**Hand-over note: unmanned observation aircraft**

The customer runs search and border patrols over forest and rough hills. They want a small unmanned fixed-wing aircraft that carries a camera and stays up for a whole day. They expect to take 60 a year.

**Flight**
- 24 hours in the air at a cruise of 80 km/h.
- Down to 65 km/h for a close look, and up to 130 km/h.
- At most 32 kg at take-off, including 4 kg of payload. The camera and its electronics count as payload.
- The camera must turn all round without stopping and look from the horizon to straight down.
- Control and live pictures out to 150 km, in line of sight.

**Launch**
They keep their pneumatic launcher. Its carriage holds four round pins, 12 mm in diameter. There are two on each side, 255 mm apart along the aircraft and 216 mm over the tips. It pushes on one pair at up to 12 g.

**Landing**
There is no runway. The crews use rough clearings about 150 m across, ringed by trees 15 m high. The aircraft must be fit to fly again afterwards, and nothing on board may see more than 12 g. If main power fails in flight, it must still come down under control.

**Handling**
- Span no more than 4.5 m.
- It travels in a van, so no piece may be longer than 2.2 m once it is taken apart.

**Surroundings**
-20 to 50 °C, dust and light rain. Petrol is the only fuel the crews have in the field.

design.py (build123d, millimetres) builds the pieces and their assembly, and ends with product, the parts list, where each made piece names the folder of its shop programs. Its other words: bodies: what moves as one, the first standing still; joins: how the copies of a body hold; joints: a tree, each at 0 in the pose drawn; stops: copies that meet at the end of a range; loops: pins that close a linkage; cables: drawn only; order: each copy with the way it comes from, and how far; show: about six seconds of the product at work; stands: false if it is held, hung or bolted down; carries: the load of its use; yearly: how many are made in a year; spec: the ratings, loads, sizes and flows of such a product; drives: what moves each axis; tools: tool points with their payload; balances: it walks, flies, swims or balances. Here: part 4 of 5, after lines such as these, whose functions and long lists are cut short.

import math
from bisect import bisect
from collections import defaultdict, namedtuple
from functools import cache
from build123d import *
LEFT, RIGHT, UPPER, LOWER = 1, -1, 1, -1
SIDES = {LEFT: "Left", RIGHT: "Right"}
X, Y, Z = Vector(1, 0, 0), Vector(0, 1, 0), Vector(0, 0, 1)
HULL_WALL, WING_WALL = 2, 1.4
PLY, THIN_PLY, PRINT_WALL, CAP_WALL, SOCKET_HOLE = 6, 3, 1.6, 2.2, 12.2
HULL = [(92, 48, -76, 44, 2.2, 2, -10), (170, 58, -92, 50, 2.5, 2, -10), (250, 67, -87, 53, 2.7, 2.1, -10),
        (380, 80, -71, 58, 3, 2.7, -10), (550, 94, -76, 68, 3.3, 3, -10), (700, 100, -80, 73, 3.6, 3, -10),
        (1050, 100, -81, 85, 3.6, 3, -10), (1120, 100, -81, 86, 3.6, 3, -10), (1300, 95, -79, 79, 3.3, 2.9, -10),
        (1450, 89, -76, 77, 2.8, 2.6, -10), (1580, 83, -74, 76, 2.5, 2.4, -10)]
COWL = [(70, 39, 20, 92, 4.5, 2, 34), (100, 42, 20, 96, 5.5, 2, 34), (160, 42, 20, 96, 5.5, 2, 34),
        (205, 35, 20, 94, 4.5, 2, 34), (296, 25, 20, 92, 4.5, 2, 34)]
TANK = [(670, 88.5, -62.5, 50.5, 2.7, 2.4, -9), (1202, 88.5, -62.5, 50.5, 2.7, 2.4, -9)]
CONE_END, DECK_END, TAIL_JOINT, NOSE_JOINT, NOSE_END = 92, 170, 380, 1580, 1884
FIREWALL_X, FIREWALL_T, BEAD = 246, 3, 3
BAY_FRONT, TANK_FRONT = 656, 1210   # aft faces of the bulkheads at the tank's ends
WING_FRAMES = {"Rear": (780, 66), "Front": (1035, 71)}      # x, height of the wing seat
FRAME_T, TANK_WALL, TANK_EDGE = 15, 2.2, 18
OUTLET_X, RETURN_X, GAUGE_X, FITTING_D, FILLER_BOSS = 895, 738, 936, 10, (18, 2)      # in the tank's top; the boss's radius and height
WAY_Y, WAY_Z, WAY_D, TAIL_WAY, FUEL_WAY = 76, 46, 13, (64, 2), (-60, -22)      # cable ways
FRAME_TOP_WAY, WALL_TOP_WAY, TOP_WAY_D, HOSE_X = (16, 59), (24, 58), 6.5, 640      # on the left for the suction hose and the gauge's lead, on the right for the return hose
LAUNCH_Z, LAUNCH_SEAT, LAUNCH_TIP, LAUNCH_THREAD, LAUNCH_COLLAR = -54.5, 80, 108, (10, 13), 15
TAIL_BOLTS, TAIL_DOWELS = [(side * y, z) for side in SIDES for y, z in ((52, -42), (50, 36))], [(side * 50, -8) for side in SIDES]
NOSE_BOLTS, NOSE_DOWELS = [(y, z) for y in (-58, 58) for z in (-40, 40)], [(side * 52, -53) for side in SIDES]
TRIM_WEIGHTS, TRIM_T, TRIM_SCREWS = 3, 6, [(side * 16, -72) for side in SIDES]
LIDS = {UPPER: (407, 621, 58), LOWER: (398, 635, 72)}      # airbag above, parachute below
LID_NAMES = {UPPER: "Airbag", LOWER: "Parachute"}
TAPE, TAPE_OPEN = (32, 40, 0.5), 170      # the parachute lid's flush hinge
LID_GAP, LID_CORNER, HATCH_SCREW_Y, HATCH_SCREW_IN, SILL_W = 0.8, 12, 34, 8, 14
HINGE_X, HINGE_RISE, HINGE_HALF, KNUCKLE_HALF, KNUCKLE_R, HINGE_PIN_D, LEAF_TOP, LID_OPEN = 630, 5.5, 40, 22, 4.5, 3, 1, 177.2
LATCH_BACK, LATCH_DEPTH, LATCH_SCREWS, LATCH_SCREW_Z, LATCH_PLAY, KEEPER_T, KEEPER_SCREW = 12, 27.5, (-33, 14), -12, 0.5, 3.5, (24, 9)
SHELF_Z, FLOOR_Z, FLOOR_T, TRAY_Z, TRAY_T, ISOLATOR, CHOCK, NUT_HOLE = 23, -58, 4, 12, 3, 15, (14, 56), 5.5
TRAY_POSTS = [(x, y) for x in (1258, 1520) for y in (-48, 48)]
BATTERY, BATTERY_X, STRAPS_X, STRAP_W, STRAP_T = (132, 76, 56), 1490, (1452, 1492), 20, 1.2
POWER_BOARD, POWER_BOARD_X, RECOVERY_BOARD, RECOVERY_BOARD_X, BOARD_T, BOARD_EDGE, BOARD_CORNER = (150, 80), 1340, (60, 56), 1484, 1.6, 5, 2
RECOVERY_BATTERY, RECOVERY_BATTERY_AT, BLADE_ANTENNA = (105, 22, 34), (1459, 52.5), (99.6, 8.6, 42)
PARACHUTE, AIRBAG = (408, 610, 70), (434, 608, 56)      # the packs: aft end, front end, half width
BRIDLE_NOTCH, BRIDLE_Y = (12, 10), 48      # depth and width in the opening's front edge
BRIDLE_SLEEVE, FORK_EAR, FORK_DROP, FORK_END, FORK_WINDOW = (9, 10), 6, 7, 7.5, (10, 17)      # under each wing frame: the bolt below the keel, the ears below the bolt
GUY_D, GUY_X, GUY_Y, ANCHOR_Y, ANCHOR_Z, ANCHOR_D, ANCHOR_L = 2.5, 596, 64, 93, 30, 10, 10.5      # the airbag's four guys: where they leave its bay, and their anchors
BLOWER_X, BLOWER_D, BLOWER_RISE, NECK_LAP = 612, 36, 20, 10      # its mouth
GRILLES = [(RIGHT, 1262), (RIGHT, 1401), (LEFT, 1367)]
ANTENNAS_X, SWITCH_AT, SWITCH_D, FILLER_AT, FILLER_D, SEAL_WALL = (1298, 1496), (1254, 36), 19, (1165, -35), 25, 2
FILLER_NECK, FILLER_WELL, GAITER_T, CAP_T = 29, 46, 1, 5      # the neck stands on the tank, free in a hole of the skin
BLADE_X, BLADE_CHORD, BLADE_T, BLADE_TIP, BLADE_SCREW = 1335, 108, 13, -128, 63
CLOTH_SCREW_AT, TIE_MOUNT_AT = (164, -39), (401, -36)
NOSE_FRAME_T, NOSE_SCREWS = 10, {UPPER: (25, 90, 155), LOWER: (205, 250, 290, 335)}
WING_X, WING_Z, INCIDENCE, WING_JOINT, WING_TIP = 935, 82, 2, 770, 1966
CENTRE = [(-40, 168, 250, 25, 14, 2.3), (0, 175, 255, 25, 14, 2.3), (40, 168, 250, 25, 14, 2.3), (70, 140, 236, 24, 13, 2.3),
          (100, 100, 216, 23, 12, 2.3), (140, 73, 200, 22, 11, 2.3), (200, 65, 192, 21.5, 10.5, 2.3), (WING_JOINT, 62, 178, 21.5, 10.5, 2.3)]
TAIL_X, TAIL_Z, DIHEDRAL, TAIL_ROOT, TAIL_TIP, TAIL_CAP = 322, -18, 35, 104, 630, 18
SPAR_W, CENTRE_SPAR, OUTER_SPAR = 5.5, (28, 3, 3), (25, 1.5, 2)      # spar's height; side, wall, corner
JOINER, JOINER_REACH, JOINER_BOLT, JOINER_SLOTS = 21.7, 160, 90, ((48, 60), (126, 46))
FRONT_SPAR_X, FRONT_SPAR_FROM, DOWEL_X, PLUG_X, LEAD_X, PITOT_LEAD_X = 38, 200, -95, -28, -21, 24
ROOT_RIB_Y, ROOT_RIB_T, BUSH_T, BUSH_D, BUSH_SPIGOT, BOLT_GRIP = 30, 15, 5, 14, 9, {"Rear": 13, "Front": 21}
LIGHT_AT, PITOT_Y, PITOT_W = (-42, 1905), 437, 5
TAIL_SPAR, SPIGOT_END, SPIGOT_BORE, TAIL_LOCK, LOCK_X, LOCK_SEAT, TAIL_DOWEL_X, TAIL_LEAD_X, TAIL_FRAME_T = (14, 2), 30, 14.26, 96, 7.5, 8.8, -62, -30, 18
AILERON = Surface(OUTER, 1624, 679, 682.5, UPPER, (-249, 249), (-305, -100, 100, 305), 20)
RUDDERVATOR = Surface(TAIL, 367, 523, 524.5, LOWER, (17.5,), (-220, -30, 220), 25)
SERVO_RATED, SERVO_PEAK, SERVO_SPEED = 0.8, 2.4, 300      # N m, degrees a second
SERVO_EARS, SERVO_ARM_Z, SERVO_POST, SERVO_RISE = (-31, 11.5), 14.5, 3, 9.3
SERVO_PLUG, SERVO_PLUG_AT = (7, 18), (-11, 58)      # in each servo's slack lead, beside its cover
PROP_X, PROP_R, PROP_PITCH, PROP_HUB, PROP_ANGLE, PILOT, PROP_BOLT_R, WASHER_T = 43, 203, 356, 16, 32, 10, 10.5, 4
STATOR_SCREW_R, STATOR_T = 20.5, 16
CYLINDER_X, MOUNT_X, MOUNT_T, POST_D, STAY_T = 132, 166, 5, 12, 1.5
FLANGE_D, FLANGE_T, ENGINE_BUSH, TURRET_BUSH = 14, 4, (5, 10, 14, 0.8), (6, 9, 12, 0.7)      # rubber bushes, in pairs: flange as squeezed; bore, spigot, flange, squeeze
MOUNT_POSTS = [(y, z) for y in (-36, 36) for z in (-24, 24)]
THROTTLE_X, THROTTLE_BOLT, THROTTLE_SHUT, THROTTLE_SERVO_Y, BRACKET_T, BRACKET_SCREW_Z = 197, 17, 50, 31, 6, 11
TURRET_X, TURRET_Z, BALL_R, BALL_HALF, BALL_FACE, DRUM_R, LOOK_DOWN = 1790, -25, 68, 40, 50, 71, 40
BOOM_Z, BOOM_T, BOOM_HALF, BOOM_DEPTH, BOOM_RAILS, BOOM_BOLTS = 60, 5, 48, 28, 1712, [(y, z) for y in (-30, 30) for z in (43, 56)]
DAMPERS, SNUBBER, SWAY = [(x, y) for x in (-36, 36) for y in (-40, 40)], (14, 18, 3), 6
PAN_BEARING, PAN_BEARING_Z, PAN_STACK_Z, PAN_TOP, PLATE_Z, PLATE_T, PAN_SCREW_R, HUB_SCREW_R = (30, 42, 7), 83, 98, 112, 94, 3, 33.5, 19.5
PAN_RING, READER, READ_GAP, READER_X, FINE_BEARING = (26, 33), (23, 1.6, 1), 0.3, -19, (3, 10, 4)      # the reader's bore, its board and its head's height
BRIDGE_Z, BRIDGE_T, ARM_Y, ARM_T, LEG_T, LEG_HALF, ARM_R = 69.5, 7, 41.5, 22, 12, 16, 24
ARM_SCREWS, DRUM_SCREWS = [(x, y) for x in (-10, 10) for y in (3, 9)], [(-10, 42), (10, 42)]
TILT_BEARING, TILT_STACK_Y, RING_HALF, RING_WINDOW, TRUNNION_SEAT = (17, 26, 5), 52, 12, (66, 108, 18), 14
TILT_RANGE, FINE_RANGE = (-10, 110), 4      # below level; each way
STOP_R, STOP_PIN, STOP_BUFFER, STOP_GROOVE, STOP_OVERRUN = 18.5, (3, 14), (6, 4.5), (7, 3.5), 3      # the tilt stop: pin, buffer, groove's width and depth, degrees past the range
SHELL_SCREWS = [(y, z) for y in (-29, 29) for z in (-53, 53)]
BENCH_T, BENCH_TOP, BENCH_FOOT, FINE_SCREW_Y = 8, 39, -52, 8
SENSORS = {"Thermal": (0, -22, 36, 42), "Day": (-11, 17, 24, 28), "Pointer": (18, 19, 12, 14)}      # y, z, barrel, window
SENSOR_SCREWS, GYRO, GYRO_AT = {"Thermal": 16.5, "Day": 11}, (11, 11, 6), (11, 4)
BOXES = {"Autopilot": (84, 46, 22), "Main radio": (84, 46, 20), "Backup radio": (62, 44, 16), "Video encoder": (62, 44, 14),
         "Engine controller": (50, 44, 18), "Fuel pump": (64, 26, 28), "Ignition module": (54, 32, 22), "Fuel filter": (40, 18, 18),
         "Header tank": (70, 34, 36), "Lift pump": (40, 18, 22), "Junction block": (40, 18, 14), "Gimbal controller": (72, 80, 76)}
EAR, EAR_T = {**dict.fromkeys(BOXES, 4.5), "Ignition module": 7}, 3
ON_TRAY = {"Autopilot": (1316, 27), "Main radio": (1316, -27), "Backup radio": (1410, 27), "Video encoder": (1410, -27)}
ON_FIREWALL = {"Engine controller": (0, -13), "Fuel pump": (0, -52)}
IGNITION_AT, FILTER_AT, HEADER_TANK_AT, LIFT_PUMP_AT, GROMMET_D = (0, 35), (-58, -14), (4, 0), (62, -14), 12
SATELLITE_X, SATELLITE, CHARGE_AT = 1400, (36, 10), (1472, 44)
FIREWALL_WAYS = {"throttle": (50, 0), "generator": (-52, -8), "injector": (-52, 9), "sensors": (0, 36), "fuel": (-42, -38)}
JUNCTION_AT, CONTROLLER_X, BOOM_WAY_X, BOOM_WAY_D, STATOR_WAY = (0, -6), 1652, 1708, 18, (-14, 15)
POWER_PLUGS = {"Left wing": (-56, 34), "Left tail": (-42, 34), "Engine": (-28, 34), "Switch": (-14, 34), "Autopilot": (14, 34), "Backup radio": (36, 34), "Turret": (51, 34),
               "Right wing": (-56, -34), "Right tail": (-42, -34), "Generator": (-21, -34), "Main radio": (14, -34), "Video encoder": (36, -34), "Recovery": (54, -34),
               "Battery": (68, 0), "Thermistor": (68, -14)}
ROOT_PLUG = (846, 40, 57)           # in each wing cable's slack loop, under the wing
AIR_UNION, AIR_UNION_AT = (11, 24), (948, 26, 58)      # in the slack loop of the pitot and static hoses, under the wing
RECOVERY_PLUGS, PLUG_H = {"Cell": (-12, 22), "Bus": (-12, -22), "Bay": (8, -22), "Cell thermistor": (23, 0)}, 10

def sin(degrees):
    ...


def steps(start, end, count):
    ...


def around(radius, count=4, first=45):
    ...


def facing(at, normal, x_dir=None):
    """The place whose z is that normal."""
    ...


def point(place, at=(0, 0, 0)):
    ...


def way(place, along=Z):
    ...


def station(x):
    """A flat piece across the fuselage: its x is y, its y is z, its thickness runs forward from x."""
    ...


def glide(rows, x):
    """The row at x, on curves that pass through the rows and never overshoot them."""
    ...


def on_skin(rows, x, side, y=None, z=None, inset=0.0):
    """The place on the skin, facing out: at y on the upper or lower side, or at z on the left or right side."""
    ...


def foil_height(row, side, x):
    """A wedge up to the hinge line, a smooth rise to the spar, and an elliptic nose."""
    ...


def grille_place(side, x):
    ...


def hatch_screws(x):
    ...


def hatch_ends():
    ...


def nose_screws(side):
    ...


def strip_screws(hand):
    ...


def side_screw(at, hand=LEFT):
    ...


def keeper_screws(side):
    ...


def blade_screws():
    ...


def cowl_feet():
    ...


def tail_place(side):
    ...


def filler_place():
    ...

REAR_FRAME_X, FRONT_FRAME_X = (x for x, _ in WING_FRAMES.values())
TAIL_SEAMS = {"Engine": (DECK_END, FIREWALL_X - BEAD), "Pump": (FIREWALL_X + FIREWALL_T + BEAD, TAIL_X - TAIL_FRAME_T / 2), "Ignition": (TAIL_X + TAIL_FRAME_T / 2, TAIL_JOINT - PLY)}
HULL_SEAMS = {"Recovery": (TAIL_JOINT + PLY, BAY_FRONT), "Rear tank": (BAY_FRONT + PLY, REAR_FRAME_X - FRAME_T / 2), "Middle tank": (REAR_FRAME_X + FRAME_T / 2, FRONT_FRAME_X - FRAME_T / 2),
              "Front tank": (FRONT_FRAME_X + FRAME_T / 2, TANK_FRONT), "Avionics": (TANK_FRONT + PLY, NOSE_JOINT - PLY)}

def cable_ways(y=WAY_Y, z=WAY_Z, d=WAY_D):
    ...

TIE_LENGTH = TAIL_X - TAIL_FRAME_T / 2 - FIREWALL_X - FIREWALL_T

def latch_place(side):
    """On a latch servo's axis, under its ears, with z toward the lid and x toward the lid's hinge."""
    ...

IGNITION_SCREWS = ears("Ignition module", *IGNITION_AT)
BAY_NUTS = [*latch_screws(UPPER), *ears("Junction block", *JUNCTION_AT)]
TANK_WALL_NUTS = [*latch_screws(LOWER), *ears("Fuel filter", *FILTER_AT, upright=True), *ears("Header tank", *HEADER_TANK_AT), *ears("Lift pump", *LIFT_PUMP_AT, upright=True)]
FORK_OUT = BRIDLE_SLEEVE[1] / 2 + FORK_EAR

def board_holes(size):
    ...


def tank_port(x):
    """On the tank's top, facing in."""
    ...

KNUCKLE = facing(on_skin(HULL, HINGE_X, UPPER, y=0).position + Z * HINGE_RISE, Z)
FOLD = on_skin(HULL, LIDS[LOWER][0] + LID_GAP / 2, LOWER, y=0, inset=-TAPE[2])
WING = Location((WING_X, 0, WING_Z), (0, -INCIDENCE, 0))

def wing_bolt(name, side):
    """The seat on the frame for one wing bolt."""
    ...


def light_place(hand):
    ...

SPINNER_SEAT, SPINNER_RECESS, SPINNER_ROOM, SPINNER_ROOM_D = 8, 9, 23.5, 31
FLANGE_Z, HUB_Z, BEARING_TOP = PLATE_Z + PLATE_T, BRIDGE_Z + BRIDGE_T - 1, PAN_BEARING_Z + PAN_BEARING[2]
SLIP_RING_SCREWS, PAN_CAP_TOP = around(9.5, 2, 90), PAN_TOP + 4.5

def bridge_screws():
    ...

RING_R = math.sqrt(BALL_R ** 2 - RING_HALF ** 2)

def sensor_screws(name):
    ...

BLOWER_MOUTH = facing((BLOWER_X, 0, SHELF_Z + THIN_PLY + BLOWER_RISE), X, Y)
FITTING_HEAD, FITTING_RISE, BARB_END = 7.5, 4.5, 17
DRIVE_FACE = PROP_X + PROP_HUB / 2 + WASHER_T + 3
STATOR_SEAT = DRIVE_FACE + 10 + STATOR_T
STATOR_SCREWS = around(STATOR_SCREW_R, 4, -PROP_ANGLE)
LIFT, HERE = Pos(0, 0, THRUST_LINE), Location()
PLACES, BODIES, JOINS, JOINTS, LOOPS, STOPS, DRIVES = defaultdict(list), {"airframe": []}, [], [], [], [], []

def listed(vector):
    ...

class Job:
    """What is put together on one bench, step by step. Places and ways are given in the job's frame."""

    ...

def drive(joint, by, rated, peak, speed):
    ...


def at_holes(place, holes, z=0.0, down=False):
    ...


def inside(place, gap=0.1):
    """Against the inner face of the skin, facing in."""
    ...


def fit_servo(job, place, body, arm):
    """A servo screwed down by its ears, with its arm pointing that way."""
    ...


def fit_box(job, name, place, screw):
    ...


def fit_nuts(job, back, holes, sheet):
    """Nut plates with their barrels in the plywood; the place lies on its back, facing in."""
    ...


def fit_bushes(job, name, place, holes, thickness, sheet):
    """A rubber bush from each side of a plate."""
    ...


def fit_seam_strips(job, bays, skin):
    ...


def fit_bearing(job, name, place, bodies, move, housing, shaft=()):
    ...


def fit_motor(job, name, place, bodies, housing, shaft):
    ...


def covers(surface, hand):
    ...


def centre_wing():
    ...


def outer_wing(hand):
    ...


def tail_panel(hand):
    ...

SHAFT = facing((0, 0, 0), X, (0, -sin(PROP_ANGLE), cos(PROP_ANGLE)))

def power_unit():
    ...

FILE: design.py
def tail_module():
    job, front = Job("tail module"), station(FIREWALL_X + FIREWALL_T)
    firewall = job.put("Firewall", station(FIREWALL_X))
    job.fasten("Grommet", at_holes(front, FIREWALL_WAYS.values()), snap=firewall)
    for name, at in ON_FIREWALL.items():
        fit_box(job, name, front * Pos(*at), "Screw M3x6")
    job.take(power_unit(), X * -30)
    cage = Job("tail frame")
    frame = cage.put("Tail frame", station(TAIL_X - TAIL_FRAME_T / 2))
    cage.step([cage.copy("Firewall tie", at, glue=frame) for at in at_holes(front, MOUNT_POSTS)], X * -20)
    job.take(cage, X * 40)
    job.fasten("Screw M5x100", at_holes(front, MOUNT_POSTS, TIE_LENGTH + TAIL_FRAME_T), travel=110)
    belly = Job("tail pan")
    pan = belly.put("Tail pan", glue=[firewall, frame])      # the firewall is sealed in with fuel-proof elastic sealant
    for hand, cloth in ((LEFT, "Heat cloth"), (RIGHT, "Right heat cloth")):
        belly.put(cloth, HERE, Vector(0, hand * -12, 12), Z * 60, glue=pan)
        belly.fasten("Button screw M3x8", [side_screw(CLOTH_SCREW_AT, hand) * Pos(0, 0, 0.05)])
        belly.fasten("Lock nut M3", [inside(side_screw(CLOTH_SCREW_AT, hand), 0.85)], travel=20)
    belly.put("Slot edging", HERE, Z * -30, glue=pan)
    strips = fit_seam_strips(belly, TAIL_SEAMS, pan)
    job.take(belly, Z * -120)
    wall, back = Job("tail bulkhead"), station(TAIL_JOINT - PLY)
    bulkhead = wall.put("Tail bulkhead", back, glue=pan)
    wall.fasten("Nut plate M5", at_holes(back, TAIL_BOLTS, down=True), glue=bulkhead)
    wall.put("Ignition module", back * Pos(*IGNITION_AT) * Rot(180, 0, 0), X * -40)
    wall.fasten("Screw M3x14", at_holes(back, IGNITION_SCREWS, PLY))
    wall.fasten("Lock nut M3", at_holes(back, IGNITION_SCREWS, -EAR_T, down=True))
    wall.fasten("Plug", [facing((TAIL_JOINT, y, z), -X) for y, z, _ in cable_ways(*TAIL_WAY)], glue=bulkhead)
    wall.fasten("Fuel plug", [facing((TAIL_JOINT, *FUEL_WAY), -X)], glue=bulkhead)
    wall.fasten("Dowel 6x14", at_holes(back, TAIL_DOWELS), glue=bulkhead)
    job.take(wall, X * 60)
    top = Job("tail deck")
    deck = top.put("Tail deck", glue=[pan, firewall, frame, bulkhead, *strips])
    top.fasten("Nut plate M3", [inside(at, 0.35) for at in cowl_feet()], travel=15, glue=deck)
    job.take(top, Z * 90)
    for hand in SIDES:
        root = job.put(f"{SIDES[hand]} tail root", tail_place(hand), way(tail_place(hand), Y * hand) * 70, glue=deck)
        job.fasten("Insert M3", at_holes(tail_place(hand), [(hand * LOCK_X, hand * TAIL_LOCK)], -11.6, down=True), press=root)      # knurled and heat-set
        job.fasten("Socket", [tail_place(hand) * facing((TAIL_LEAD_X, hand * TAIL_ROOT, 0), Y * hand)], glue=root)
    hood = Job("cowl")
    cowl = hood.put("Cowl")
    for hand, place in ((LEFT, HERE), (RIGHT, Pos(COWL[1][0] + COWL[2][0], 0) * Rot(0, 0, 180))):
        hood.put("Cowl liner", place, Vector(0, hand * -8, -4), Z * -70, glue=cowl)
    job.take(hood, Z * 90)
    job.fasten("Button screw M3x10", [at * Pos(0, 0, 2.5) for at in cowl_feet()], travel=20)
    job.step([job.copy("Generator stator", SHAFT * Pos(0, 0, STATOR_SEAT - STATOR_T)), job.copy("Generator rotor", SHAFT * Pos(0, 0, DRIVE_FACE), "propeller")], X * -80)
    job.fasten("Screw M3x20", at_holes(SHAFT, STATOR_SCREWS, STATOR_SEAT - STATOR_T, down=True), travel=70)
    aft = PROP_X - PROP_HUB / 2 - WASHER_T
    for name, x in (("Propeller washer", PROP_X + PROP_HUB / 2), ("Propeller", PROP_X), ("Propeller washer", aft)):
        job.put(name, SHAFT * Pos(0, 0, x), X * -60, body="propeller")
    job.fasten("Screw M4x35", at_holes(SHAFT, around(PROP_BOLT_R), aft, down=True), "propeller", 60)
    job.put("Spinner", SHAFT, X * -40, body="propeller")
    job.fasten("Screw M5x25", at_holes(SHAFT, [(0, 0)], SPINNER_SEAT, down=True), "propeller")
    return job


# Turret and nose

TURRET = Pos(TURRET_X, 0, TURRET_Z)
SIGHT = TURRET * Rot(0, LOOK_DOWN, 0)
SLEEVE_H = PLATE_T + 2 * FLANGE_T


def ball():
    job, sensors, top = Job("ball", SIGHT, "tilt"), Job("sensors", SIGHT, "fine"), RING_WINDOW[1] / 2
    bench = sensors.put("Bench", station(-BENCH_T / 2))
    for name in SENSOR_SCREWS:
        sensors.put(f"{name} camera", HERE, X * -70)
        sensors.fasten("Screw M2x12", at_holes(station(BENCH_T / 2), sensor_screws(name)), travel=60)
    sensors.put("Pointer", station(0) * Pos(*SENSORS["Pointer"][:2]), X * 60, glue=bench)
    sensors.fasten("Rate gyro", at_holes(station(BENCH_T / 2), [GYRO_AT]), travel=60, glue=bench)
    motor = sensors.step([sensors.copy("Fine motor", Pos(0, 0, top), "tilt"), sensors.copy("Fine motor rotor", Pos(0, 0, top))], Z * 30)
    sensors.fasten("Set screw M2x3", [facing((5, 0, BENCH_TOP - 4), X)])
    band = job.put("Tilt ring", station(-RING_HALF))
    trunnions = {side: job.put(f"{kind} trunnion", facing((0, 0, 0), Y * side), Y * side * 30, press=band) for kind, side in (("Motor", RIGHT), ("Idle", LEFT))}
    pin = job.fasten("Dowel 3x14", [facing((0, RIGHT * (BALL_HALF + STOP_BUFFER[1] - STOP_PIN[1]), -STOP_R), Y * RIGHT)], press=band)
    job.fasten("Tilt stop buffer", [facing((0, RIGHT * BALL_HALF, -STOP_R), Y * RIGHT)], travel=10, press=pin)
    job.take(sensors, X * 90)
    job.fasten("Screw M2.5x12", at_holes(HERE, [(0, side * FINE_SCREW_Y) for side in SIDES], RING_R - 4.65))
    # The bearing is pressed on its pin aside, by the inner ring; the two then slide into tilt ring and bench with anaerobic retaining compound
    pivot = Job("fine pivot", SIGHT, "fine")
    dowel = pivot.put("Dowel 3x14", facing((0, 0, BENCH_FOOT + 7.5), -Z), glue=bench)
    fit_bearing(pivot, "Fine bearing", Pos(0, 0, -top - 4), ("tilt", "fine"), Z * -30, band, dowel)
    job.take(pivot, Z * -30)
    for name, place in (("Rear ball shell", Rot(0, 0, 180)), ("Front ball shell", HERE)):
        shell = job.put(name, place, way(place, X) * 80)
        job.fasten("Screw M3x10", at_holes(place * station(RING_HALF + 3), SHELL_SCREWS))
    for name, (y, z, *_) in SENSORS.items():
        job.put(f"{name} window", station(BALL_FACE - 2) * Pos(y, z), X * 20, glue=shell)
    job.hinge("fine", "tilt", HERE, (-FINE_RANGE, FINE_RANGE))
    drive("fine", motor, 0.04, 0.1, 120)
    return job, trunnions


def pan_drive():
    job = Job("pan drive", TURRET)
    housing = job.put("Pan housing")
    inner = fit_bearing(job, "Pan bearing", Pos(0, 0, PAN_BEARING_Z), ("airframe", "pan"), Z * 50, housing)
    shaft = job.put("Pan shaft", HERE, Z * -50, body="pan", press=inner)
    job.fasten("Circlip 30", [Pos(0, 0, BEARING_TOP)], "pan", snap=shaft)
    motor = fit_motor(job, "Pan motor", Pos(0, 0, PAN_STACK_Z), ("airframe", "pan"), housing, shaft)
    job.fasten("Pan encoder ring", [Pos(0, 0, PAN_STACK_Z + 8)], "pan", glue=shaft)
    bush = job.put("Drive bush", Pos(0, 0, PAN_CAP_TOP - 25), Z * 40, body="pan", press=shaft)
    carrier = job.put("Turret plate", Pos(0, 0, PLATE_Z), Z * -40)
    fit_bushes(job, "Turret bush", Pos(0, 0, PLATE_Z), DAMPERS, PLATE_T, carrier)
    job.fasten("Turret snubber", at_holes(HERE, DAMPERS, FLANGE_Z) + at_holes(HERE, DAMPERS, PLATE_Z, down=True), travel=10, glue=carrier)
    job.put("Encoder reader", Pos(0, 0, PAN_TOP), Z * 30, glue=housing)
    cap = job.put("Pan cap", HERE, Z * 30)
    job.fasten("Screw M3x12", at_holes(HERE, around(PAN_SCREW_R), FLANGE_Z + 8))
    job.step([job.copy("Slip ring", Pos(0, 0, PAN_CAP_TOP)), job.copy("Slip ring rotor", Pos(0, 0, PAN_CAP_TOP), "pan", press=bush)], Z * 50)
    job.fasten("Tapping screw 2.2x6.5", at_holes(HERE, SLIP_RING_SCREWS, PAN_CAP_TOP + 2))
    job.put("Yoke bridge", Pos(0, 0, BRIDGE_Z), Z * -30, body="pan")
    job.fasten("Screw M3x8", at_holes(HERE, around(HUB_SCREW_R), BRIDGE_Z + 3, down=True), "pan")
    job.hinge("pan", "airframe", HERE)
    drive("pan", motor, 0.25, 0.7, 120)
    return job


def turret():
    job, head = Job("turret", TURRET, "pan"), pan_drive()
    job.hinge("tilt", "pan", facing((0, 0, 0), Y), [end - LOOK_DOWN for end in TILT_RANGE])
    sphere, trunnions = ball()
    job.take(sphere)
    for side, trunnion in trunnions.items():
        out = lambda y: facing((0, side * y, 0), Y * side, X * -side)
        arm = job.put("Yoke arm", out(ARM_Y), Y * side * 40)
        fit_bearing(job, "Tilt bearing", out(ARM_Y + 1), ("pan", "tilt"), Y * side * 40, arm, trunnion)
        job.fasten("Circlip 17", [out(ARM_Y + 1 + TILT_BEARING[2])], "tilt", snap=trunnion)
        if side == RIGHT:
            drive("tilt", fit_motor(job, "Tilt motor", out(TILT_STACK_Y), ("pan", "tilt"), arm, trunnion), 0.1, 0.28, 120)
        else:
            job.step([job.copy("Tilt encoder", out(TILT_STACK_Y), glue=arm), job.copy("Tilt encoder ring", out(TILT_STACK_Y), "tilt", glue=trunnion)], Y * 40)
    job.take(head, Z * 40)
    job.fasten("Button screw M3x12", at_holes(HERE, bridge_screws(), BRIDGE_Z + BRIDGE_T))
    for place in (HERE, Rot(0, 0, 180)):
        job.put("Drum half", place, way(place, Y) * 90)
        job.fasten("Screw M3x8", [place * facing((x, ARM_Y + LEG_T + 3, z), Y) for x, z in DRUM_SCREWS])
    return job


def nose_module():
    job, frame, deck = Job("nose module"), station(NOSE_JOINT), Pos(TURRET_X, 0, BOOM_Z + BOOM_T)
    job.put("Nose frame", frame)
    job.put("Boom", Pos(TURRET_X, 0, BOOM_Z), X * 30)
    job.fasten("Screw M5x20", at_holes(frame, BOOM_BOLTS, down=True))
    fit_box(job, "Gimbal controller", facing((CONTROLLER_X, 0, BOOM_Z), -Z), "Screw M3x8")
    job.take(turret(), Z * 2, X * 180)
    job.fasten("Turret sleeve", at_holes(deck, DAMPERS))
    job.fasten("Snubber washer", at_holes(deck, DAMPERS, SLEEVE_H))
    job.fasten("Button screw M4x16", at_holes(deck, DAMPERS, SLEEVE_H + 1))
    for k in range(TRIM_WEIGHTS):
        job.put("Trim weight", station(NOSE_JOINT + NOSE_FRAME_T + k * TRIM_T), X * 30)
    job.fasten("Screw M5x25", at_holes(frame, TRIM_SCREWS, NOSE_FRAME_T + TRIM_WEIGHTS * TRIM_T))
    return job


def close_nose(job):
    """With both halves off, a straight key reaches the module's four bolts from the front."""
    chin = Job("lower nose")
    lower = chin.put("Lower nose")
    for hand, name in SIDES.items():
        strip = Job(f"{name} nose strip".lower())
        strip.fasten("Insert M3", [at * Pos(0, 0, -HULL_WALL - 0.4) for at in strip_screws(hand)], press=strip.put(f"{name} nose strip", glue=lower))
        chin.take(strip, Y * hand * -6, Z * 40)
    job.take(chin, Z * -180)
    upper = job.put("Upper nose", HERE, Z * 120)
    job.fasten("Button screw M3x8", [at * Pos(0, 0, 0.05) for side in NOSE_SCREWS for at in nose_screws(side)])
    job.fasten("Button screw M3x6", [at * Pos(0, 0, 0.05) for hand in SIDES for at in strip_screws(hand)])
    job.put("Nose cap", HERE, Z * 120, glue=upper)


# Fuselage

def fit_latch(job, side):
    """On the bulkhead at the lid's free end."""
    latch, bracket = latch_place(side), Job(f"{LID_NAMES[side]} latch".lower())
    bracket.put("Latch bracket", latch)
    servo = fit_servo(bracket, latch * Rot(0, 0, 90), bracket.name, X * side)
    job.take(bracket, X * side * 50)
    job.fasten("Screw M3x10", [latch * facing((4 - LATCH_BACK, y, LATCH_SCREW_Z), X) for y in LATCH_SCREWS])
    job.hinge(bracket.name, "airframe", latch, (0, 90))
    drive(bracket.name, servo, SERVO_RATED, SERVO_PEAK, SERVO_SPEED)
    return servo

def tank_section():
    job, bonded = Job("tank section"), []
    tank = job.put("Tank")
    for name, (x, _) in reversed(WING_FRAMES.items()):
        hoop = Job(f"{name} wing frame".lower())
        bonded.append(hoop.put(f"{name} wing frame", station(x - FRAME_T / 2)))
        hoop.put("Tank band", station(x - FRAME_T / 2), X * 20, glue=bonded[-1])
        job.take(hoop, X * (TANK[0][0] - 30 - x))
    job.step([job.copy("Filler", filler_place(), weld=tank), job.copy("Filler cap", filler_place())], way(filler_place()) * 30)
    for fitting, x in (("Fuel outlet", OUTLET_X), ("Fuel return", RETURN_X), ("Fuel level sensor", GAUGE_X)):
        job.put(fitting, tank_port(x), Z * 130, press=job.put("Tank seal", tank_port(x), Z * 20, press=tank))
    for name, x, face, out in (("Rear", BAY_FRONT, BAY_FRONT + PLY, -X), ("Front", TANK_FRONT, TANK_FRONT, X)):
        wall = Job(f"{name} tank bulkhead".lower())
        bonded.append(wall.put(f"{name} tank bulkhead", station(x)))
        if name == "Rear":
            fit_nuts(wall, facing((face, 0, 0), -X, -Y), [(-y, z) for y, z in TANK_WALL_NUTS], bonded[-1])
            fit_box(wall, "Fuel filter", station(x) * Pos(*FILTER_AT) * Rot(180, 0, 90), "Screw M3x10")
            fit_box(wall, "Lift pump", station(x) * Pos(*LIFT_PUMP_AT) * Rot(180, 0, 90), "Screw M3x10")
            fit_box(wall, "Header tank", station(x) * Pos(*HEADER_TANK_AT) * Rot(180, 0, 0), "Screw M3x10")
            latch = fit_latch(wall, LOWER)
        wall.put("Tank pad", facing((face, 0, TANK[0][6] + 3), -out, Y), out * -20, glue=bonded[-1])
        job.take(wall, out * 40)
    return job, bonded, latch


def avionics_floor():
    job, top = Job("avionics floor"), Pos(0, 0, FLOOR_Z + FLOOR_T)
    floor = job.put("Floor", Pos(0, 0, FLOOR_Z))
    holes = [(POWER_BOARD_X + x, y) for x, y in board_holes(POWER_BOARD)]
    job.fasten("Large washer M4", at_holes(top, TRAY_POSTS) + at_holes(top, TRAY_POSTS, -FLOOR_T, down=True))
    for post, screw, places, washer in (("Standoff M4x50", "Button screw M4x12", TRAY_POSTS, 1), ("Standoff M3x10", "Button screw M3x8", holes, 0)):
        job.fasten(post, at_holes(top, places, washer))
        job.fasten(screw, at_holes(top, places, -FLOOR_T - washer, down=True))
    job.fasten("Battery chock", at_holes(top, [(BATTERY_X + side * (BATTERY[0] + CHOCK[0] + 1) / 2, 0) for side in SIDES]), glue=floor)
    job.put("Power board", POWER_BOARD_AT, Z * 60)
    job.fasten("Screw M3x6", at_holes(top, holes, 10 + BOARD_T))
    job.put("Recovery battery", top * Pos(*RECOVERY_BATTERY_AT), Z * 60, glue=floor)      # on bonded hook-and-loop tape
    job.put("Battery", top * Pos(BATTERY_X, 0), Z * 70)
    for x in STRAPS_X:
        job.step([job.copy("Battery strap", Pos(x, 0, FLOOR_Z), tie=[floor, "Battery-1"])], in_place="tied")
    job.fasten("Isolator", at_holes(top, TRAY_POSTS, TRAY_Z - ISOLATOR - FLOOR_Z - FLOOR_T))
    return job, floor


def electronics_tray():
    job, top = Job("electronics tray"), Pos(0, 0, TRAY_Z + TRAY_T)
    job.fasten("Charge socket", [Pos(*CHARGE_AT, TRAY_Z + 18)], glue=job.put("Tray", Pos(0, 0, TRAY_Z)))
    for name, at in ON_TRAY.items():
        fit_box(job, name, top * Pos(*at), "Screw M3x6")
    job.fasten("Standoff M3x6", at_holes(top * Pos(RECOVERY_BOARD_X, 0), board_holes(RECOVERY_BOARD)))
    job.put("Recovery board", RECOVERY_BOARD_AT, Z * 30)
    job.fasten("Screw M3x6", at_holes(RECOVERY_BOARD_AT, board_holes(RECOVERY_BOARD), BOARD_T))
    return job


def bay_wall():
    job = Job("bay bulkhead")
    bulkhead = job.put("Bay bulkhead", station(TAIL_JOINT))
    fit_nuts(job, station(TAIL_JOINT), BAY_NUTS, bulkhead)
    job.fasten("Socket", [facing((TAIL_JOINT + 0.1, y, z), -X) for y, z, _ in cable_ways(*TAIL_WAY)], glue=bulkhead)
    job.fasten("Fuel socket", [facing((TAIL_JOINT + 0.1, *FUEL_WAY), -X)], glue=bulkhead)
    fit_box(job, "Junction block", station(TAIL_JOINT + PLY) * Pos(*JUNCTION_AT), "Screw M3x10")
    return job, bulkhead, fit_latch(job, UPPER)


def hang_lid(job, side, shell, catch):
    """The parachute's lid turns on a flush tape at its rear edge: once the engine stands, the latch lets go, the pilot chute's spring
    pushes the front edge down, and the airstream throws it back. The airbag's lid turns on a pin, and opens only under the canopy."""
    name = f"{LID_NAMES[side]} lid"
    body, latched = name.lower(), {"after": {f"{LID_NAMES[side]} latch".lower(): 90}, "holds_by": catch}
    skin = job.put(name, HERE, Z * side * 80, body=body)
    heads = job.fasten("Tapping screw 2.2x6.5", keeper_screws(side), body)
    if side == LOWER:
        tape = job.put("Hinge tape", FOLD, Z * -30, glue=[shell, skin])
        job.hinge(body, "airframe", facing(FOLD.position, Y), (0, TAPE_OPEN), flexes=tape, **latched)
    else:
        job.put("Airbag hinge leaf", KNUCKLE, Z * 30, body=body, glue=skin)
        lugs = job.put("Airbag hinge block", KNUCKLE, X * 12 + Z * 1.5, Z * 30, glue=shell)
        job.put("Hinge pin", facing(KNUCKLE.position, Y), Y * 100, glue=lugs)
        job.hinge(body, "airframe", facing(KNUCKLE.position, Y), (0, LID_OPEN), **latched)
        STOPS.append({"joint": body, "at": LID_OPEN, "between": [heads[0], "Centre upper skin-1"]})


def fuselage(job):
    lower = job.put("Lower shell")
    job.fasten("Nut plate M3", [inside(at, 0.12) for at in blade_screws()], travel=90, glue=lower)
    for hand in SIDES:
        job.fasten("Button screw M3x6", [side_screw(TIE_MOUNT_AT, hand) * Pos(0, 0, 0.05)])
        job.fasten("Tie mount", [inside(side_screw(TIE_MOUNT_AT, hand), 0.3)], travel=20)
    strips, latches = fit_seam_strips(job, HULL_SEAMS, lower), {}
    bay, floor = avionics_floor()
    job.take(bay, Z * 170)
    section, bonded, latches[LOWER] = tank_section()
    job.take(section, Z * 200)
    front, back = Job("front bulkhead"), station(NOSE_JOINT - PLY)
    bonded.append(front.put("Front bulkhead", back))
    front.fasten("Nut plate M5", at_holes(back, NOSE_BOLTS, down=True), glue=bonded[-1])
    front.fasten("Dowel 6x14", at_holes(back, NOSE_DOWELS), glue=bonded[-1])
    job.take(front, Z * 170)
    wall, bulkhead, latches[UPPER] = bay_wall()
    job.take(wall, Z * 170)
    JOINS.extend([piece, lower, "glue"] for piece in (*bonded, bulkhead, floor))
    JOINS.extend([floor, end, "glue"] for end in bonded[-2:])
    shelf = job.put("Shelf", Pos(0, 0, SHELF_Z), Z * 80, glue=bonded[2])
    job.put("Blower", BLOWER_MOUTH, Z * 80, glue=shelf)      # on bonded hook-and-loop tape
    top, switch = Job("upper shell"), on_skin(HULL, SWITCH_AT[0], LEFT, z=SWITCH_AT[1])
    upper = top.put("Upper shell", glue=[lower, bulkhead, shelf, *bonded, *strips])
    for end, (x, inward) in hatch_ends().items():
        sill = Job(f"{end} hatch sill".lower())
        # The inserts are knurled and heat-set
        sill.fasten("Insert M3", [at * Pos(0, 0, -HULL_WALL - 0.3) for at in hatch_screws(x + inward * HATCH_SCREW_IN)], press=sill.put(f"{end} hatch sill", glue=upper))
        top.take(sill, Z * -110)
    top.fasten("Grille", [grille_place(side, x) * Pos(0, 0, 0.1) for side, x in GRILLES], glue=upper)
    top.fasten("Master switch", [switch])
    top.fasten("Panel nut M19", [inside(switch, 1)])
    job.take(top, Z * 130)
    job.fasten("Filler gaiter", [filler_place()], glue=upper, press="Filler-1")
    job.fasten("Gaiter clip", [filler_place() * Pos(0, 0, -CAP_T - 9)], clamp="Filler gaiter-1")
    for x, _ in WING_FRAMES.values():
        job.fasten("Launch pin", [facing((x, side * LAUNCH_SEAT, LAUNCH_Z), Y * side) for side in SIDES])
        job.put("Bridle sleeve", bridle_place(x) * Pos(0, 0, -BRIDLE_SLEEVE[1] / 2), Z * -30)
        job.fasten("Bridle bolt", [bridle_place(x) * Pos(0, 0, FORK_OUT)])
        job.fasten("Lock nut M6", at_holes(bridle_place(x), [(0, 0)], -FORK_OUT, down=True))
        job.fasten("Airbag anchor", [anchor_place(x, side) for side in SIDES])
        job.fasten("Button screw M5x20", [anchor_place(x, side) * Pos(0, 0, ANCHOR_L) for side in SIDES])
    blade = Job("belly blade")
    blade.put("Blade antenna", Pos(BLADE_X, 0, BLADE_TIP + 4), Z * 70, glue=blade.put("Belly blade"))
    job.take(blade, Z * -30)
    job.fasten("Button screw M3x10", [at * Pos(0, 0, 2.5) for at in blade_screws()])
    return {UPPER: upper, LOWER: lower}, shelf, latches


def bridle_place(x):
    return facing((x, 0, glide(HULL, x)[1] - FORK_DROP), Y)


def anchor_place(x, side):
    return facing((x, side * ANCHOR_Y, ANCHOR_Z), Y * side)


def aircraft():
    job = Job("aircraft")
    shells, shelf, latches = fuselage(job)
    job.take(tail_module(), X * -40)
    for piece, rise in (("Washer M5", 0), ("Screw M5x20", 1)):
        for y, z in TAIL_BOLTS:
            job.put(piece, facing((TAIL_JOINT + PLY + rise, y, z), X), X * 80, Y * -y, Z * math.copysign(70, z))
    job.take(nose_module(), X * 40)
    job.fasten("Screw M5x25", at_holes(station(NOSE_JOINT + NOSE_FRAME_T), NOSE_BOLTS))
    close_nose(job)
    job.take(electronics_tray(), Z * 90)
    job.fasten("Lock nut M4", at_holes(HERE, TRAY_POSTS, TRAY_Z + TRAY_T))
    hatch, antennas = Job("hatch"), [on_skin(HULL, x, UPPER, y=0) for x in ANTENNAS_X]
    hatch.fasten("Satellite antenna", [inside(on_skin(HULL, SATELLITE_X, UPPER, y=0), 0.35)], glue=hatch.put("Hatch"))
    hatch.fasten("Rod antenna", antennas)
    hatch.fasten("Panel nut M6", [inside(at) for at in antennas])
    job.take(hatch, Z * 40)
    job.fasten("Button screw M3x6", [at * Pos(0, 0, 0.12) for x, inward in hatch_ends().values() for at in hatch_screws(x + inward * HATCH_SCREW_IN)])
    # The two packs are kept in their bays by bonded hook-and-loop tape; both unfold when their lid opens
    cushion = Job("airbag")
    airbag = cushion.put("Airbag", glue=shelf, press="Blower-1")
    cushion.put("Hose clip", BLOWER_MOUTH, X * 20, clamp=airbag)
    job.take(cushion, X * -(NECK_LAP + 1), Z * 80)
    keepers = {side: job.put(f"{name} keeper", latch_place(side), Y * 24, Z * side * 50, body=f"{name} lid".lower()) for side, name in LID_NAMES.items()}
    job.put("Parachute", HERE, Z * -120, glue=shelf)
    for side in LIDS:
        hang_lid(job, side, shells[side], [keepers[side], latches[side][1]])
    job.fasten("Wing bush", [Pos(wing_bolt(name, side)) for name in WING_FRAMES for side in SIDES])
    for side in SIDES:
        job.put("Root plug", facing((ROOT_PLUG[0], side * ROOT_PLUG[1], ROOT_PLUG[2]), X), Z * 50)
    job.put("Air data union", facing(AIR_UNION_AT, X), Z * 50)
    job.take(centre_wing(), Z * 50)
    for name in WING_FRAMES:
        job.fasten(f"{name} wing bolt", [Pos(wing_bolt(name, side) + Z * (BUSH_T + BOLT_GRIP[name])) for side in SIDES], travel=60)
    for hand in SIDES:
        job.take(outer_wing(hand), Y * hand * (JOINER_REACH + 30))
        job.fasten("Button screw M5x20", [WING * facing((0, hand * (WING_JOINT - JOINER_BOLT), SPAR_W - CENTRE_SPAR[0] / 2), -Z)])
        job.take(tail_panel(hand), way(tail_place(hand), Y * hand) * 100)
        job.fasten("Screw M3x20", [tail_place(hand) * Pos(hand * LOCK_X, hand * TAIL_LOCK, LOCK_SEAT)])
    return job


POWER_BOARD_AT = Pos(POWER_BOARD_X, 0, FLOOR_Z + FLOOR_T + 10)
RECOVERY_BOARD_AT = Pos(RECOVERY_BOARD_X, 0, TRAY_Z + TRAY_T + 6)
ORDER = aircraft().steps


# ---------------------------------------------------------------- Cables and hoses

def cable(d, finish, *corners):
    """Runs straight between its corners and rounds them at three diameters; a corner is a point, or a body and a point."""
    corners = [(c[0], Vector(c[1])) if isinstance(c, tuple) and isinstance(c[0], str) else ("airframe", Vector(c)) for c in corners]
    legs = [b - a for (_, a), (_, b) in zip(corners, corners[1:])]
    wanted = [0, *(3 * d * math.tan(math.radians(a.get_angle(b)) / 2) for a, b in zip(legs, legs[1:])), 0]
    through = []
    for k, leg in enumerate(legs):
        share, heading = min(1, (leg.length - 0.5) / max(wanted[k] + wanted[k + 1], 0.1)), leg.normalized()
        for (body, corner), back in ((corners[k], wanted[k]), (corners[k + 1], -wanted[k + 1])):
            through.append([body, listed(point(LIFT, corner + heading * back * share)), listed(heading)])
    return {"d": d, "finish": finish, "through": through}


def plug(name, rise=0):
    board, plugs = (POWER_BOARD_AT, POWER_PLUGS) if name in POWER_PLUGS else (RECOVERY_BOARD_AT, RECOVERY_PLUGS)
    return point(board, (*plugs[name], BOARD_T + PLUG_H + rise))


def from_plug(name, rise):
    """Up from a plug of the power board, and out to the side of the bay."""
    top = plug(name, rise)
    return [plug(name), top, Vector(top.X, math.copysign(66, top.Y), top.Z)]


def lane(side, number, x, way_at=(WAY_Y, WAY_Z)):
    """One of the four places in a cable way."""
    dy, dz = around(3.4)[number]
    return Vector(x, side * (way_at[0] + dy), way_at[1] + dz)


def along_tank(side, number):
    bulkhead = (WAY_Y - 4, WAY_Z - 2)
    return [lane(side, number, TANK_FRONT - 20, bulkhead), lane(side, number, WING_FRAMES["Front"][0] + 20), lane(side, number, WING_FRAMES["Rear"][0] - 20),
            lane(side, number, BAY_FRONT + 20, bulkhead), lane(side, number, BAY_FRONT - 6, bulkhead)]


def going_aft(name, side, number, rise, x):
    """From the power board, up the side of the bay at x, and along the tank."""
    start, run = from_plug(name, rise), along_tank(side, number)
    return [*start, Vector(x, run[0].Y, start[-1].Z), Vector(x, run[0].Y, run[0].Z), *run]


def beside_parachute(side, z):
    """Aft, between the pack and the skin."""
    return [Vector(x, side * y, z) for x, y in ((560, 84), (PARACHUTE[0] + 28, 76.5))]


def through_shelf(side, number, top):
    """Down through the shelf's window, and aft beside the parachute."""
    back, y, z = {1: (42, 78, 12), 2: (32, 74, 5), 3: (24, 82, -2)}[number]
    return [Vector(BAY_FRONT - back, side * y, top), Vector(BAY_FRONT - back, side * y, z), *beside_parachute(side, z)]


def to_tail(name, side, number):
    """On to the socket at the tail joint."""
    run = going_aft(name, side, number, 34 - 6 * number, TANK_FRONT + 21)
    return [*run, *through_shelf(side, number, run[-1].Z), lane(side, number, TAIL_JOINT + 28, TAIL_WAY), lane(side, number, TAIL_JOINT + 20.1, TAIL_WAY)]


def from_joint(side, number):
    """From the tail cone's plug."""
    return [lane(side, number, TAIL_JOINT - back, TAIL_WAY) for back in (18, 26)]


def in_servo_bay(surface, hand, number, frame, *corners):
    """Points beside a servo's cover, each by its x and its distance inboard."""
    cover, s = frame * covers(surface, hand)[number], hand * surface.up
    return [point(cover, (x, -s * y, SERVO_RISE)) for x, y in corners]


def servo_leads(surface, hand, frame):
    """From each plug to its servo, with a loop that lets the cover come out and the plug follow it."""
    (x, y), half = SERVO_PLUG_AT, SERVO_PLUG[1] / 2
    corners = (x - half, y), (x - half - 14, y), (x - half - 14, y - 19), (0, y - 19), (0, 22 - SERVO_POST)
    return [cable(3, WIRE, *in_servo_bay(surface, hand, number, frame, *corners)) for number in range(len(surface.horns))]


def wing_cables(hand):
    name, lead = SIDES[hand], lambda y, x=LEAD_X, z=SPAR_W: point(WING, (x, hand * y, z))
    plug_x, plug_y, plug_z = ROOT_PLUG
    cables = [cable(4, WIRE, *going_aft(f"{name} wing", hand, 0, 28, TANK_FRONT + 29)[:-3], lane(hand, 0, 950), (920, hand * 78, 55), (812, hand * 70, 56), (812, hand * plug_y, plug_z),
                    (plug_x - 13, hand * plug_y, plug_z)),
              cable(4, WIRE, *((plug_x + x, hand * y, plug_z) for x, y in ((13, plug_y), (26, plug_y), (44, 54))), lead(54, -45, 4), lead(110), lead(700), lead(730, PLUG_X), lead(WING_JOINT - 20.1, PLUG_X))]
    light = point(WING * light_place(hand), (3.9, 0, -6))
    socket = (SERVO_PLUG_AT[0] + SERVO_PLUG[1] / 2, SERVO_PLUG_AT[1])
    ends = [*((abs(end.Y), end) for number in (0, 1) for end in in_servo_bay(AILERON, hand, number, WING, socket)), (LIGHT_AT[1], light)]
    for (dx, dz), (y, end) in zip(around(1.9, 3, 180), ends):
        cables.append(cable(3, WIRE, *(lead(at, x + dx, SPAR_W + dz) for at, x in ((WING_JOINT + 18, PLUG_X), (810, PLUG_X), (850, LEAD_X), (y, LEAD_X))), end))
    tail = lambda y: point(tail_place(hand), (TAIL_LEAD_X, hand * y, 0))
    return cables + [cable(3.5, WIRE, *to_tail(f"{name} tail", hand, 2)),
                     cable(3.5, WIRE, *from_joint(hand, 2), (338, hand * 45, -13), (304, hand * 43, -13), (298, hand * 22, -10), tail(34), tail(TAIL_ROOT - 20)),
                     cable(3.5, WIRE, tail(TAIL_ROOT + 18.4), tail(268), *in_servo_bay(RUDDERVATOR, hand, 0, tail_place(hand), (14, 80), (14, socket[1]), socket)),
                     *servo_leads(AILERON, hand, WING), *servo_leads(RUDDERVATOR, hand, tail_place(hand))]


def engine_cables():
    face = FIREWALL_X + FIREWALL_T + BOXES["Engine controller"][2]
    through_wall = lambda name: [(face + 14, *FIREWALL_WAYS[name]), (FIREWALL_X - 12, *FIREWALL_WAYS[name])]
    turn = lambda y, z, name: [(face, y, z), (face + 14, y, z), *through_wall(name)]
    (filter_y, filter_z), filter_x, barb_z = FILTER_AT, BAY_FRONT - 9, TANK[0][3] + FITTING_RISE
    (lift_y, lift_z), (wall_y, wall_z), (lift_length, lift_width, lift_height) = LIFT_PUMP_AT, WALL_TOP_WAY, BOXES["Lift pump"]
    header_side, header_top = HEADER_TANK_AT[0] - BOXES["Header tank"][0] / 2, HEADER_TANK_AT[1] + BOXES["Header tank"][1] / 2
    return [
        cable(5, WIRE, *to_tail("Engine", LEFT, 3)), cable(5, WIRE, *to_tail("Generator", RIGHT, 3)),
        cable(5, WIRE, *from_joint(LEFT, 3), (338, 55, -8), (300, 52, -8), (288, 10, -18), (face, 10, -18)),
        cable(5, WIRE, *from_joint(RIGHT, 3), (338, -55, -8), *through_wall("generator"), (160, -51.5, -5), (104, -30, -9), (STATOR_SEAT, -27, -9)),
        cable(3, WIRE, *turn(18, 0, "throttle"), (THROTTLE_X + 27.5, 47, 0)),
        cable(2.5, WIRE, *turn(-18, 2, "injector"), (215, -24, 3), (THROTTLE_X - 8, -22, 2)),
        cable(2.5, WIRE, *turn(-8, 5, "sensors"), (185, -2, 35), (CYLINDER_X + 21, -2, 33)),
        cable(2.5, WIRE, (face, 0, -28), (296, 0, -28), (296, 0, -46), (277, 0, -46)),
        cable(3, WIRE, (face, 10, 5), (280, 10, 5), (300, 10, 16), (335, 10, 24), (352, 10, 24)),
        cable(5, RED, (352, 0, 36), (296, 0, 36), (266, 0, 70), (205, 0, 84), (178, 0, 93), (CYLINDER_X + 22, 0, 93)),
        cable(5, FUEL, (OUTLET_X - BARB_END, 0, barb_z), (850, 0, barb_z), (REAR_FRAME_X + 25, *FRAME_TOP_WAY), (REAR_FRAME_X - 25, *FRAME_TOP_WAY), (BAY_FRONT + 30, *WALL_TOP_WAY),
              (HOSE_X, *WALL_TOP_WAY), (HOSE_X, lift_y, wall_z - 6), (HOSE_X, lift_y, lift_z + lift_length / 2)),
        cable(5, FUEL, (filter_x, lift_y - lift_width / 2, -10), (filter_x, header_side + BOXES["Header tank"][0], -10)),
        cable(5, FUEL, (HOSE_X, -wall_y, header_top), (HOSE_X, -wall_y, wall_z), (BAY_FRONT + 22, -wall_y, wall_z), (RETURN_X - BARB_END - 14, 0, barb_z), (RETURN_X - BARB_END, 0, barb_z)),
        cable(2.5, WIRE, (BAY_FRONT - lift_height, *LIFT_PUMP_AT), (622, *LIFT_PUMP_AT), (609, 82, lift_z), *beside_parachute(LEFT, lift_z),
              lane(LEFT, 0, TAIL_JOINT + 28, TAIL_WAY), lane(LEFT, 0, TAIL_JOINT + 20.1, TAIL_WAY)),
        cable(5, FUEL, (filter_x, header_side, -10), (filter_x, filter_y + 9, -10)),
        cable(5, FUEL, (filter_x - 9, filter_y, FUEL_WAY[1]), (622, filter_y, FUEL_WAY[1]), (606, -80, FUEL_WAY[1]), *beside_parachute(RIGHT, FUEL_WAY[1]), (TAIL_JOINT + 28, *FUEL_WAY), (TAIL_JOINT + 20.1, *FUEL_WAY)),
        cable(5, FUEL, (TAIL_JOINT - 18, *FUEL_WAY), (TAIL_JOINT - 26, *FUEL_WAY), (340, -44, -36), (336, 12, -46), (300, 16, -52), (277, 16, -52)),
        cable(5, FUEL, (277, -14, -56), (298, -14, -56), (298, *FIREWALL_WAYS["fuel"]), through_wall("fuel")[1], (205, -47, -32), (THROTTLE_X - 13, -45, 0), (THROTTLE_X - 13, -27, 0))]


def avionics_cables():
    switch = on_skin(HULL, SWITCH_AT[0], LEFT, z=SWITCH_AT[1])
    terminal = lambda down, deep: [point(switch, (x, down, -deep)) for x in (8, 32)]
    cables = []
    for name, x, y in (("Autopilot", 1354, 50), ("Main radio", 1354, -50), ("Backup radio", 1400, 49), ("Video encoder", 1400, -49)):
        cables.append(cable(3.5, WIRE, *from_plug(name, 12), (x, math.copysign(66, y), 22), (x, y, 22)))
    union_x, union_y, union_z = AIR_UNION_AT
    from_probe = [*(point(WING, p) for p in ((FRONT_SPAR_X - 4, PITOT_Y, PITOT_W), (PITOT_LEAD_X - 2, PITOT_Y, PITOT_W), (PITOT_LEAD_X, 54, 3), (PITOT_LEAD_X, 54, -26))),
                  *(Vector(x, y, union_z) for x, y in ((union_x - 40, 50), (union_x - 40, union_y), (union_x - AIR_UNION[1] / 2, union_y)))]
    to_autopilot = [*(Vector(x, y, union_z) for x, y in ((union_x + AIR_UNION[1] / 2, union_y), (union_x + 36, union_y), (union_x + 36, 64))),
                    *(at + Vector(0, -0.5, 0.5) for at in (lane(LEFT, 1, 1012), *along_tank(LEFT, 1)[1::-1], Vector(1226, 69.6, 46.4))), Vector(1238, 36, 28), Vector(1274, 36, 28)]
    cables += [cable(3, "clear", *(at + Vector(1, 1, 1) * apart for at in run)) for run in (from_probe, to_autopilot) for apart in (-1.1, 1.1)]      # pitot and static
    frame_way, wall_way, gauge_z = FRAME_TOP_WAY, WALL_TOP_WAY, TANK[0][3] + FITTING_RISE
    satellite = point(on_skin(HULL, SATELLITE_X, UPPER, y=0), (-SATELLITE[0] / 2, 0, -8))
    (charge_x, charge_y), cell_top = CHARGE_AT, FLOOR_Z + FLOOR_T + RECOVERY_BATTERY[2]
    return cables + [
        cable(5, RED, *terminal(5, 12), (1304, 82, -8), (1470, 78, -8), (1470, BATTERY[1] / 2, -8)),
        cable(5, RED, *terminal(5, 20), (1296, 76, -24), (1398, 74, -24), (1400, 54, -14), plug("Battery", 20), plug("Battery")),
        cable(3, WIRE, *from_plug("Switch", 34), (1290, 62, 4), (1270, 60, 40), point(switch, Z * -46) + X * 10, point(switch, Z * -34), point(switch, Z * -24)),
        cable(3.5, WIRE, *from_plug("Recovery", 12), (1466, -64, -16), (1466, -62, 48), plug("Bus", 16), plug("Bus")),
        cable(2.5, RED, *terminal(-5, 12), (1480, 70, 36), (1490, 70, -8), (1490, 56, -10), (1490, 56, -20)),
        cable(2.5, RED, *terminal(-5, 20), (1440, 60, 46), (1466, 40, 50), plug("Cell", 16), plug("Cell")),
        cable(2.5, WIRE, (GAUGE_X + FITTING_HEAD, 0, gauge_z), (970, 0, gauge_z), (FRONT_FRAME_X - 25, *frame_way), (FRONT_FRAME_X + 25, *frame_way), (TANK_FRONT - 30, *wall_way),
              (TANK_FRONT + 16, *wall_way), (1238, 12, 28), (1274, 12, 28)),
        cable(2, WIRE, plug("Thermistor"), plug("Thermistor", 14), plug("Thermistor", 14) + X * 16),
        cable(2, WIRE, plug("Cell thermistor"), plug("Cell thermistor", 12), (1507, 62, 44), (1507, 62, cell_top)),
        cable(3, RED, (charge_x - 2, charge_y, TRAY_Z - 2), (charge_x - 2, charge_y, -2), (charge_x - 2, BATTERY[1] / 2, -2)),
        cable(3, RED, (charge_x + 3, charge_y + 2, TRAY_Z - 2), (charge_x + 3, charge_y + 2, cell_top)),
        cable(3, COAX, satellite, satellite - X * 18, (1345, 14, 63), (1264, 14, 63), (1264, 36, 57), (1345, 36, 57), (1345, 36, TRAY_Z + TRAY_T + BOXES["Autopilot"][2])),
        cable(2.5, WIRE, (1358, 12, 20), (1379, 12, 20)), cable(2.5, WIRE, (1358, -12, 20), (1379, -12, 20)), cable(2.5, WIRE, (1340, 4, 24), (1340, -4, 24)),
        cable(3, COAX, (1274, -12, 24), (1260, -12, 24), (1260, -12, 46), (1268, -32, 46), (1400, -32, 46), (1400, -10, 46), (ANTENNAS_X[0], 0, 48), point(on_skin(HULL, ANTENNAS_X[0], UPPER, y=0), Z * -12)),
        cable(3, COAX, (1441, 12, 22), (1451, 12, 22), (1451, 10, 44), (1364, 10, 44), (1364, 32, 48), (1425, 32, 54), (1460, 4, 56), (ANTENNAS_X[1], 0, 50), point(on_skin(HULL, ANTENNAS_X[1], UPPER, y=0), Z * -12)),
        cable(3, COAX, (BLADE_X, -50, 22), (BLADE_X, -72, 22), (BLADE_X, -72, -28), (BLADE_X, -52, -48), (BLADE_X, -52, -65), (BLADE_X, 0, -65), (BLADE_X, 0, BLADE_TIP + 4 + BLADE_ANTENNA[2]))]

def recovery_cables():
    x, end, z = TAIL_JOINT + PLY + 11, BOXES["Junction block"][0] / 2, JUNCTION_AT[1]
    to_junction = lambda side: [(x + 15, side * 62, 13), (x, side * 46, 13), (x, side * 36, z), (x, side * end, z)]
    run, servo, blower = along_tank(RIGHT, 1), point(latch_place(LOWER), (7.5, -4, -14)), point(BLOWER_MOUTH, (BLOWER_D / 2, 0, 22))
    cables = [cable(4, WIRE, plug("Bay"), plug("Bay", 20), (1470, -40, 54), (1300, -60, 48), (1232, -69.6, 46.4), *run, *through_shelf(RIGHT, 1, run[-1].Z), *to_junction(RIGHT)),
              cable(3, WIRE, blower, blower + Y * 20, *through_shelf(LEFT, 1, 38), *to_junction(LEFT)),
              cable(2.5, WIRE, (x, 16, z + 9), (x, 16, 14), (x, 8, 14)),
              cable(2.5, WIRE, servo, servo - X * 14, (618, 60, -30), (609, 81, -24), *beside_parachute(LEFT, -24), (x + 10, 62, -24), (x, 40, z - 6), (x, end, z - 6))]
    # The bridle's legs lie on the belly under tape that tears away
    belly = lambda at, y, inset=-2: on_skin(HULL, at, LOWER, y=y, inset=inset).position
    exit_x = LIDS[LOWER][1] + BRIDLE_NOTCH[0] / 2
    for (at, _), dy in zip(WING_FRAMES.values(), (-1.6, 1.6)):
        to_sleeve = [bridle_place(at).position - X * back for back in (30, BRIDLE_SLEEVE[0] / 2)]
        cables.append(cable(3, "#d9dbde fabric", (PARACHUTE[1], 40 + dy, -44), belly(exit_x, BRIDLE_Y + dy, 24), belly(exit_x, BRIDLE_Y + dy, -5),
                            belly(700, 28 + 2 * dy), *([belly(800, 26)] if at > 800 else []), *to_sleeve))
    # The airbag's guys lie under such tape too: the rear pair runs along the fuselage, the front pair over the wing's root
    flank = lambda at, hand, **where: on_skin(HULL, at, UPPER if "y" in where else hand, inset=-GUY_D, **where).position
    for hand in SIDES:
        leave = lambda at: [(at, hand * AIRBAG[2], 36), (at, hand * GUY_Y, 42), flank(at, hand, y=hand * (GUY_Y + 2)) + Z * 3]
        anchor = lambda at, *offset: anchor_place(at, hand).position + Y * hand * (ANCHOR_L - 3.5) + Vector(*offset)
        nose, tail, *_ = row = glide(CENTRE, GUY_Y + 20)
        over_wing = [point(WING, (at, hand * (GUY_Y + 20), foil_height(row, UPPER, at) + GUY_D)) for at in (*steps(-tail, 0, 6), *(nose * sin(a) for a in (20, 40, 60, 80)))]
        for corners in ([*leave(GUY_X - 2), flank(640, hand, z=50), flank(700, hand, z=40), anchor(REAR_FRAME_X, -ANCHOR_D / 2, 0, 0)],
                        [*leave(GUY_X + 2), flank(650, hand, y=hand * (GUY_Y + 6)), *over_wing, point(WING, (nose + 6, hand * (GUY_Y + 22), -3)),
                         flank(FRONT_FRAME_X + 12, hand, z=52), anchor(FRONT_FRAME_X, 0, 0, ANCHOR_D / 2)]):
            cables.append(cable(GUY_D, "#d9dbde fabric", *corners))
    return cables


def turret_cables():
    under, aft, fore = BOOM_Z - 12, *(CONTROLLER_X + side * BOXES["Gimbal controller"][0] / 2 for side in (-1, 1))
    over = lambda y: [(fore, 4 * y, under), (BOOM_WAY_X - 6, y, under), (BOOM_WAY_X + 5, y, BOOM_Z + 12), (1736, y, BOOM_Z + 13), (1750, 2 * y, 95)]
    pan, tilt, fine = (lambda *p, body=body, frame=frame: (body, point(frame, p)) for body, frame in (("pan", TURRET), ("tilt", SIGHT), ("fine", SIGHT)))
    down = lambda x, side: [pan(x, side * 1.2, PAN_CAP_TOP - 25), pan(x, side * 1.2, BRIDGE_Z + 4), pan(x, side * 50, BRIDGE_Z + 4), pan(x, side * 50, 34)]
    trunnion = lambda x: [*down(x, LEFT), pan(x, 61, 18), pan(x, 61, 0), tilt(x, 26, 0)]
    top = TURRET_Z + PAN_CAP_TOP
    return [
        cable(4, WIRE, plug("Turret"), plug("Turret", 30), (1420, 46, -2), (1500, 58, 4), (1536, 58, 4), (1566, 14, 10), (aft, 14, 10)),
        cable(3, COAX, (1441, -14, 20), (1450, -14, 20), (1450, -12, 44), (1540, -12, 44), (1562, -14, 12), (aft, -14, 12)),
        cable(3, WIRE, *over(-3), (1772, -6, top + 3), (TURRET_X - 11, -4, top + 1)),
        cable(2, WIRE, *over(0), (1762, 0, top + 4), (TURRET_X + READER_X, 0, top + 4), (TURRET_X + READER_X, 0, TURRET_Z + PAN_TOP + READER[1])),
        cable(2.5, WIRE, *over(3), (TURRET_X + STATOR_WAY[0], STATOR_WAY[1], top + 4.5), (TURRET_X + STATOR_WAY[0], STATOR_WAY[1], top - 6.5)),
        cable(2.5, WIRE, *down(0, RIGHT), pan(0, -50, 18.5)),
        cable(2, WIRE, *down(2.2, LEFT), pan(2.2, 53.5, 26), pan(2.2, 53.5, 20)),
        cable(2, WIRE, *trunnion(-2.2), fine(-20, 27, -4), fine(-20, 27, -18), fine(-20, 20, -18)),
        cable(2, WIRE, *trunnion(0), tilt(-12, 29, 8), tilt(-15, 27, 40), tilt(-15, 14, 51), tilt(-11, 8.6, 51)),
        cable(1.5, WIRE, fine(7, GYRO_AT[0] + GYRO[0] / 2, GYRO_AT[1]), fine(7, 22, GYRO_AT[1] - 2), fine(-12, 22, 2), fine(-12, 3, 4.5)),
        cable(2, WIRE, fine(-28, 14, -2), fine(-28, 14, 9), fine(-28, 3, 9)), cable(1.5, WIRE, fine(-20, 18, 19), fine(-30, 18, 19), fine(-30, 3, 19))]


WIRE, RED, COAX, FUEL = "black rubber", "#b03020 rubber", "#8a6a3a plastic", "#d8b830 rubber"
